**Hand-over after the visit: female Luer adapter for 3/16 in tube**

The customer builds benchtop dosing instruments. They need a straight adapter with a female Luer lock at one end and a joint for soft tube at the other. Operators connect syringes and lines to the Luer end several times a day. The tube is fitted once and stays on.

- **Volume and cost:** 500,000 a year, black. Aim for 6 euro cents each, tooling apart.
- **Luer end, ISO 594:** 6% socket, mouth 4.270 to 4.315 mm, at least 7.5 mm deep. Male tips measure 3.925 to 3.990 mm. Two-start right-hand lock, 5 mm lead, 7.73 to 7.83 mm across, thread base 1.2 mm thick at most, crest at least 0.3 mm. Behind the face, the hub may be 6.73 mm across at most for 5.5 mm. The joint must hold a 35 N pull.
- **Tube:** soft PVC, 4.76 mm bore, 7.94 mm outside. It goes on by hand with 60 N at most, and holds a 35 N tug without a clamp.
- **Passage:** at least 3.2 mm, like their manifold. Loose bits would block their valves. A male Luer must not fit into the tube end.
- **Pressure:** 2.5 bar in use, 3 bar leak test.
- **Room:** 28 mm long and 12 mm across, because they sit in rows.
- **Handling:** wet gloves, no tools, 0.12 N·m to lock. A snagged tube can pull sideways with 20 N at the adapter's end while the Luer is connected.
- **Surroundings:** 5 to 50 °C. Water and buffer stand in it for days; it is flushed with 70% ethanol.

Our plastics moulding shop will make it. Walls under 0.6 mm fill unreliably there, and nobody is free for hand assembly.

**Design reasoning**

**What the two joints ask for**

The Luer end is opened daily and its sizes are fixed. The tube end is joined once, and its shape is mine. Three loads matter: the 35 N pull on the lock, the 20 N side pull at the tube end, and the lasting hoop tension in the socket once a male cone is wedged in. Pressure is minor: 3 bar in a 4.2 mm socket with a 0.80 mm wall gives 0.3 × 2.1 / 0.80 = 0.8 MPa.

**One piece, and which plastic**

1. **One moulded piece.** A separate barb pressed into a Luer hub would simplify each mould. But six seconds of assembly at €30 an hour costs 5 cents of the 6 allowed, and adds a joint that can leak.

2. **Unfilled PVDF, coloured black.** Polycarbonate under lasting hoop tension can crack in ethanol. Polypropylene yields at roughly 20 MPa at 50 °C, and the side pull needs 25 MPa (decision 9). Nylon PA6 would cost only about 0.2 cents for 0.6 g, but it swells by about 2% over days in water. A 4.28 mm mouth would reach 4.37 mm, 0.05 mm over gauge, and 7.78 mm lugs would reach 7.94 mm, 0.11 mm over. PVDF suits the liquids and hardly swells. The price is 1.4 cents for about 0.95 g at an assumed €15/kg, nearly a quarter of the aim.

**A barb that seals without a clamp**

3. **One barb, not three.** Three would fit in 28 mm. However, only the first cone can be drawn off along the axis from an unsplit mould insert. The others would lie between side slides, with a seam along each sealing cone.

4. **Crest 7.1 mm, shank 5.8 mm.** The crest stretches the tube by (7.1 − 4.76) / 4.76 = 49%. That is high, and I accept it for soft tube because a clamp would be another part to fit. The tube then relaxes onto the shank, still stretched by 22%, behind a sharp shoulder 0.65 mm high that resists pull.

5. **A 10° cone, 6.4 mm long.** A 5° cone would push on more gently, but would need 12.9 mm for the same rise and make the adapter 30.5 mm long. The end face is 4.5 mm across, so it enters the tube with 0.13 mm to spare a side. A 30° lead-in blends into the cone.

6. **Bore 3.6 mm, narrowed to 3.3 mm at the tip.** This is above the manifold's 3.2 mm and below the smallest male tip, 3.925 mm. A 3.6 mm bore right to a 4.3 mm end face would leave a lip only 0.35 mm thick, which fills unreliably. With 3.3 mm and 4.5 mm the lip is (4.5 − 3.3) / 2 = 0.6 mm thick. The bore is back at 3.6 mm after 1.5 mm, because 3.3 mm further in would make the mould's core pin up to 1.4 times less stiff, since stiffness goes with diameter to the fourth power.

**A socket that keeps its size, and a lock that pulls it tight**

7. **Mouth 4.29 mm, socket 7.6 mm deep.** The mouth sits in the middle of its band, as PVDF needs no allowance for swelling. The smallest male tip touches after (4.29 − 3.925) / 0.06 = 6.1 mm. With about 0.35 mm of wedging it stops at 6.4 mm, so the cones seal before the tip can bottom. That wedging stretches the socket by at most 0.35 × 0.06 = 0.021 mm, or 0.5%.

8. **Two lugs on a 6.6 mm rim.** They span 7.78 mm, with a 1.1 mm base and a 0.55 mm crest. Each thins to nothing at the rim's faces, so it starts easily in the collar. Only half of each lug bears on the collar's thread when pulled: its root area is ½ × 1.1 × 4.6 = 2.5 mm², and 17.5 N gives 7 MPa in shear.

9. **Barrel 5.8 mm across.** It clears the 6.73 mm limit and, with the rim, keeps the grip 6.5 mm from the face, more than the 5.5 mm asked. It is also the weak section under the side pull. With the largest male tip the lever is 18.7 mm, so 20 × 18.7 / 15 mm³ = 25 MPa. I take PVDF's yield as 50 MPa at room temperature and 35 MPa at 50 °C, which leaves a factor of 35 / 25 = 1.4 in the heat, before any notch. At the 0.4 mm fillet by the grip the plain stress is still 24 MPa, and a notch factor of 1.5 would bring its peak to yield. That peak must be worked out; if it is too high, the fillet must grow, for which the hub has 1 mm of length to spare.

10. **Shank flared to 6.9 mm at the grip.** A straight shank would see 19 MPa there from the same pull; the flare brings it to 10 MPa, though the barrel still governs.

**Turning it with wet gloves**

11. **A round grip with six slanted ribs.** It is 2.5 mm wide, 9.6 mm across and 10.8 mm over the ribs. Locking takes 120 / 5.4 = 22 N at the crests, shared by finger and thumb. Two wings within 12 mm would add only 0.6 mm of lever and could be held in just one direction. The grip also stops the tube.

**Making it: what the mould asks of the shape**

- At 500,000 a year, a hardened injection mould with several cavities and side slides pays.
- An unsplit insert forms the barb's cone and parts at the crest, so the seal has no seam.
- One polished pin, drawn from the mouth, forms socket and bore. The passage never narrows toward the mouth, and has no joint along its length; flash can still form at the nose, where the pin seats.
- Two side slides form the shank, grip, barrel and lugs. They meet through the lugs and two opposite ribs. The 50° rib flanks leave the other four ribs free to release.
- The shoulder, the grip's sides and the rim's back have 1° of draft.
- The gate enters a rib, where it feeds the thickest section and leaves no scar on a seal.
- Nothing is bought in except PVDF and black concentrate. Overheated PVDF gives off hydrogen fluoride, so the shop must keep to the supplier's melt limit and extract the fumes.

**From mould to connected line**

1. Mould, trim the gate, let the piece rest for a day while it finishes shrinking, then gauge the socket and leak test.
2. The customer cuts the tube square and pushes it up to the grip.
3. The male cone goes in and its collar is turned clockwise until tight.

**Check against the brief**

- **Cost, 6 cents:** not costed. One piece and no assembly serve it, but the PVDF takes 1.4 cents of it. Machine time, trimming, gauging and leak testing must be priced before release.
- **Volume, black:** black is met by pigment. Moulding suits 500,000 a year, but the shop has yet to settle the cavities and cycle time that yield them.
- **Luer sizes:** met as drawn, with the mouth at 4.29 mm and the lugs at 7.78 mm. Even 0.1% swelling would add only 0.004 mm to the mouth and 0.008 mm to the lugs, which keeps both in their bands. PVDF shrinks by 2 to 3% in the mould and the mouth's band is only 0.045 mm wide, so moulded parts are to be tested, and the collar's fit on soaked lugs too.
- **35 N pull on the lock:** the lugs see only 7 MPa in shear; whether the collar can ride over them is to be tested.
- **Tube fitted with 60 N:** to be tested; I estimate 45 N. The 49% stretch is the risk, and stiff tube would need warming.
- **35 N tug without a clamp:** to be tested; I estimate 55 N.
- **Passage 3.2 mm:** met, 3.3 mm at its narrowest.
- **No loose bits:** to be tested; the nose must be checked for flash.
- **No male Luer in the tube end:** met, 3.3 against 3.925 mm.
- **2.5 bar in use, 3 bar leak test:** the wall is ample; both seals are to be tested.
- **28 × 12 mm:** met, 24 mm long and 10.8 mm across.
- **Locking by hand, 0.12 N·m:** to be tested with wet gloves, and over repeated connections.
- **20 N side pull:** not shown yet. The plain 25 MPa is below yield, which I put at 35 MPa at 50 °C, but the peak at the barrel's fillet is to be worked out before release; also to be tested at that heat with a cone wedged in.
- **Liquids, 5 to 50 °C:** to be tested on soaked parts. Strong alkalis and acetone attack PVDF and must be ruled out in the instructions.
- **Walls of 0.6 mm:** met, with 0.6 mm at the lip of the nose and more behind it. The mould must vent there, and the lip needs inspection.
- **No hand assembly:** met.

design.py (build123d, millimetres) builds the pieces and their assembly, and ends with product, the parts list, where each made piece names the folder of its shop programs. Its other words: order: each copy with the way it comes from, and how far; stands: false if it is held, hung or bolted down; yearly: how many are made in a year; spec: the ratings, loads, sizes and flows of such a product.

FILE: design.py
from math import cos, degrees, radians, sin, tan

from build123d import *


# The piece's axis is z, from the barb's tip to the socket's mouth; the lugs point along x.
LENGTH = 24.0
BODY_D = 5.8  # shank and socket barrel
FACE_DRAFT = 1  # on the shoulder, the grip's sides and the rim's back

# Barb for soft tube of 3/16 in (4.76) bore: a high crest, which holds without a clamp
CREST_D = 7.1
BARB_L = 6.4
BARB_ANGLE = 10
NOSE_D = 4.5  # the end face, inside the tube's bore
NOSE_ANGLE = 30  # the tip's rounded edge as a blended lead-in
NOSE_BLEND = 1.0
BORE_D = 3.6
TIP_BORE_D = 3.3  # at the end face, where it leaves a lip 0.6 thick
TIP_BORE_L = 1.5  # from there to the full bore
FLARE_L = 3.1
FLARE_ANGLE = 10
FLARE_BLEND = 5.0
ROOT_R = 0.4  # where the flare meets the grip
SHOULDER_R = 0.25  # at the foot of the barb's shoulder

# Finger grip
GRIP_D = 9.6
GRIP_W = 2.5
GRIP_EDGE_R = 0.25
RIBS = 6  # evenly spaced
RIB_D = 10.8
RIB_TOP_W = 1.0
RIB_H = 1.0  # from the crest down into the flange
RIB_FLANK = 50
RIB_R = 0.4
RIB_SLANT = 20  # left hand

# Female Luer lock, ISO 594-2: the lugs are a short thread of two starts, right hand
HUB_L = 6.5
HUB_R = 0.4  # where the barrel meets the grip
RIM_D = 6.6
RIM_W = 1.1
RIM_R = 0.25  # where the barrel meets the rim
LUG_D = 7.78
LUG_FLANK = 25
LUG_LEAD = 5.0
LUGS = 2

# Female Luer cone, ISO 594-1
MOUTH_D = 4.29  # the middle of 4.270 to 4.315; PVDF hardly swells
TAPER = 0.06  # on the diameter
SOCKET_L = 7.6
ENTRY_R = 0.2
BORE_DRAFT = 0.5

HUB_Z = LENGTH - HUB_L
GRIP_Z = HUB_Z - GRIP_W
RIM_Z = LENGTH - RIM_W
THROAT_Z = LENGTH - SOCKET_L
THROAT_D = MOUTH_D - TAPER * SOCKET_L
LAND_L = THROAT_Z - (THROAT_D - BORE_D) / 2 / tan(radians(BORE_DRAFT))  # where the bore's straight part stops
CONE_D = CREST_D - 2 * BARB_L * tan(radians(BARB_ANGLE))  # the barb's cone, carried on to the end face
NOSE_L = (CONE_D - NOSE_D) / 2 / (tan(radians(NOSE_ANGLE)) - tan(radians(BARB_ANGLE)))
KNEE_D = NOSE_D + 2 * NOSE_L * tan(radians(NOSE_ANGLE))
FLARE_D = BODY_D + 2 * FLARE_L * tan(radians(FLARE_ANGLE))
AXIS_H = RIB_D / 2
ROLL = 107


def lean(inner_d, outer_d):
    """How far a drafted face falls back between two diameters."""
    return (outer_d - inner_d) / 2 * tan(radians(FACE_DRAFT))


def grip_edge(d):
    """Corners (r, z) of the grip's two sides at a diameter; it is GRIP_W wide at the flare."""
    return [(d / 2, GRIP_Z + lean(FLARE_D, d)), (d / 2, HUB_Z - lean(FLARE_D, d))]


def make_grip():
    """A round flange with slanted ribs."""
    twist = degrees(GRIP_W * tan(radians(RIB_SLANT)) / (RIB_D / 2))
    rib_base = RIB_TOP_W + 2 * RIB_H / tan(radians(RIB_FLANK))
    with BuildPart() as grip:
        with BuildSketch(Plane.XZ):
            Polygon(*grip_edge(RIB_D + 1), *grip_edge(FLARE_D)[::-1], align=None)
        revolve(axis=Axis.Z)
        with BuildSketch(Plane.XY.rotated((0, 0, twist / 2)).offset(GRIP_Z), mode=Mode.PRIVATE) as outline:
            Circle(GRIP_D / 2)
            with PolarLocations(RIB_D / 2, RIBS):
                Trapezoid(rib_base, RIB_H, RIB_FLANK, rotation=-90, align=(Align.CENTER, Align.MAX))
            fillet(outline.vertices(), RIB_R)
        ribbed = Solid.extrude_linear_with_rotation(outline.sketch.face(), (0, 0, GRIP_Z), (0, 0, GRIP_W), -twist)
        add(ribbed, mode=Mode.INTERSECT)
        fillet([edge for side in grip.faces().filter_by(GeomType.CONE) for edge in side.outer_wire().edges()], GRIP_EDGE_R)
    return grip.part


def thread_section(inner_d, outer_d):
    """Corners (r, z) of the lock thread between two diameters; it is RIM_W wide on the rim."""
    side = [(d / 2, RIM_W / 2 - (d - RIM_D) / 2 * tan(radians(LUG_FLANK))) for d in (inner_d, outer_d)]
    return [(r, -z) for r, z in side] + side[::-1]


def make_lug():
    """One start of the lock thread, which runs out at the rim's two faces; centred on z = 0."""
    path = Helix(LUG_LEAD, LUG_LEAD / 2, RIM_D / 2)
    with BuildPart() as thread:
        with BuildSketch(Plane.XZ):
            Polygon(*thread_section(RIM_D - 0.2, LUG_D + 0.2), align=None)
        sweep(path=path, is_frenet=True)
    with BuildPart() as lug:
        with BuildSketch(Plane.XZ):
            Polygon(*thread_section(RIM_D, LUG_D), align=None)
        revolve(axis=Axis.Z)
        add(Pos(0, 0, -LUG_LEAD / 4) * Rot(0, 0, -90) * thread.part, mode=Mode.INTERSECT)
    return lug.part


def make_passage():
    """The bore and the Luer cone, which meet at the throat; nowhere does it narrow toward the mouth."""
    with BuildPart() as passage:
        with BuildSketch(Plane.XZ):
            Polygon(
                (0, 0), (TIP_BORE_D / 2, 0), (BORE_D / 2, TIP_BORE_L), (BORE_D / 2, LAND_L),
                (THROAT_D / 2, THROAT_Z), (MOUTH_D / 2, LENGTH), (0, LENGTH),
                align=None,
            )
        revolve(axis=Axis.Z)
    return passage.part


def make_body():
    grip, lug, passage = make_grip(), make_lug(), make_passage()
    knee, shoulder = (KNEE_D / 2, NOSE_L), (BODY_D / 2, BARB_L + lean(BODY_D, CREST_D))
    flare, root = (BODY_D / 2, GRIP_Z - FLARE_L), (FLARE_D / 2, GRIP_Z)
    hub, neck = grip_edge(BODY_D)[1], (BODY_D / 2, RIM_Z - lean(BODY_D, RIM_D))
    blends = {knee: NOSE_BLEND, shoulder: SHOULDER_R, flare: FLARE_BLEND, root: ROOT_R, hub: HUB_R, neck: RIM_R}
    with BuildPart() as body:
        with BuildSketch(Plane.XZ) as side:
            Polygon(
                (0, 0), (NOSE_D / 2, 0), knee, (CREST_D / 2, BARB_L), shoulder,  # barb
                flare, root, *grip_edge(GRIP_D - 4 * GRIP_EDGE_R), hub,  # shank and the grip's web
                neck, (RIM_D / 2, RIM_Z), (RIM_D / 2, LENGTH), (0, LENGTH),  # barrel and rim
                align=None,
            )
            for corner, radius in blends.items():
                fillet(side.vertices().sort_by_distance(corner)[0], radius)
        revolve(axis=Axis.Z)
        add(grip)
        add(passage, mode=Mode.SUBTRACT)
        fillet(body.faces().sort_by(Axis.Z)[-1].inner_wires().edges(), ENTRY_R)
        with Locations((0, 0, RIM_Z + RIM_W / 2)), PolarLocations(0, LUGS):
            add(lug)
    return body.part


if __name__ == "__main__":
    body = make_body()
    assembly = Compound(children=[
        Location((0, 0, AXIS_H)) * Rot(0, 90, 0) * Rot(0, 0, ROLL) * body,  # Body-1
    ])

TUBE_TRAVEL = GRIP_Z - ROOT_R  # the hose stops on the blend at the grip's face
MALE_D = 3.96  # the tip of a male Luer of middle size
LUER_WEDGE = 0.35  # its travel with the cones touching
LUER_TRAVEL = (MOUTH_D - MALE_D) / TAPER + LUER_WEDGE
LUG_R = (RIM_D + LUG_D) / 4
on_lug = [RIM_Z + RIM_W / 2, LUG_R * sin(radians(ROLL)), AXIS_H - LUG_R * cos(radians(ROLL))]
held = {"grip": "Body-1", "at": [GRIP_Z + GRIP_W / 2, -GRIP_D / 2, AXIS_H]}

product = {
    "name": "Female Luer lock to 3/16 in hose barb",
    "yearly": 500000,
    "pieces": {"Body": {"folder": "body", "material": "PVDF", "finish": "black plastic"}},
    "order": [{"put": ["Body-1"]}],
    "stands": False,
    "spec": {
        "size": [LENGTH, RIB_D, RIB_D],
        "grams": 0.95,
        "mates": [["Body-1", "luer female lock"]],
        "wetted": ["Body-1"],
        "meets": ["water", "ethanol"],
        "range_c": [-23, 66],
        "bar": 3,
        "flows": [{"of": "water", "bar": 3, "in": [LENGTH - 0.5, 0, AXIS_H], "out": [0.5, 0, AXIS_H], "bore": TIP_BORE_D}],
        "loads": [{"in": "Body-1", "bar": 3}, {"on": "Body-1", "newtons": 35, "way": [1, 0, 0], "at": on_lug}],  # two lugs share the pull
        "acts": [
            {"act": "lift", "mate": "bench", **held, "curve": [[0, 0.0093], [30, 0.0093]], "source": "worked"},
            {"act": "hose on barb", "mate": "hose 3/16 in", **held, "by": ["hoop tension and friction of the hose"],
             "curve": [[0, 0], [BARB_L, 23], [GRIP_Z - FLARE_L, 33], [TUBE_TRAVEL, 45]], "source": "worked for soft PVC hose, 3/16 x 5/16 in"},
            # A plain male cone is pushed in and pulled out; one with a collar is turned.
            {"act": "luer slip", "mate": "luer male", **held, "by": ["wedging of the cones"],
             "curve": [[0, 0], [LUER_TRAVEL - LUER_WEDGE, 0.5], [LUER_TRAVEL, 27]], "source": "ISO 594 test assembly, 27 N"},
            {"act": "luer lock", "mate": "luer male lock", **held, "by": ["friction of the lugs in the collar", "wedging of the cones"],
             "curve": [[0, 2], [90, 5], [135, 120]], "source": "ISO 594 test assembly, 0.12 N m"},
            {"act": "luer lock undone", "mate": "luer male lock", **held, "by": ["friction of the lugs in the collar", "wedging of the cones"],
             "curve": [[0, 0], [3, 83], [45, 5], [135, 2]], "source": "worked"},
            {"act": "luer slip pulled apart", "mate": "luer male", **held, "by": ["friction of the wedged cones"],
             "curve": [[0, 0], [0.05, 21], [LUER_WEDGE, 0.5], [LUER_TRAVEL, 0]], "source": "worked"},
            {"act": "hose off barb", "mate": "hose 3/16 in", **held, "by": ["bite of the shoulder in the hose"],
             "curve": [[0, 0], [2, 55], [TUBE_TRAVEL - BARB_L, 25], [TUBE_TRAVEL, 0]], "source": "estimated"},
        ],
    },
}
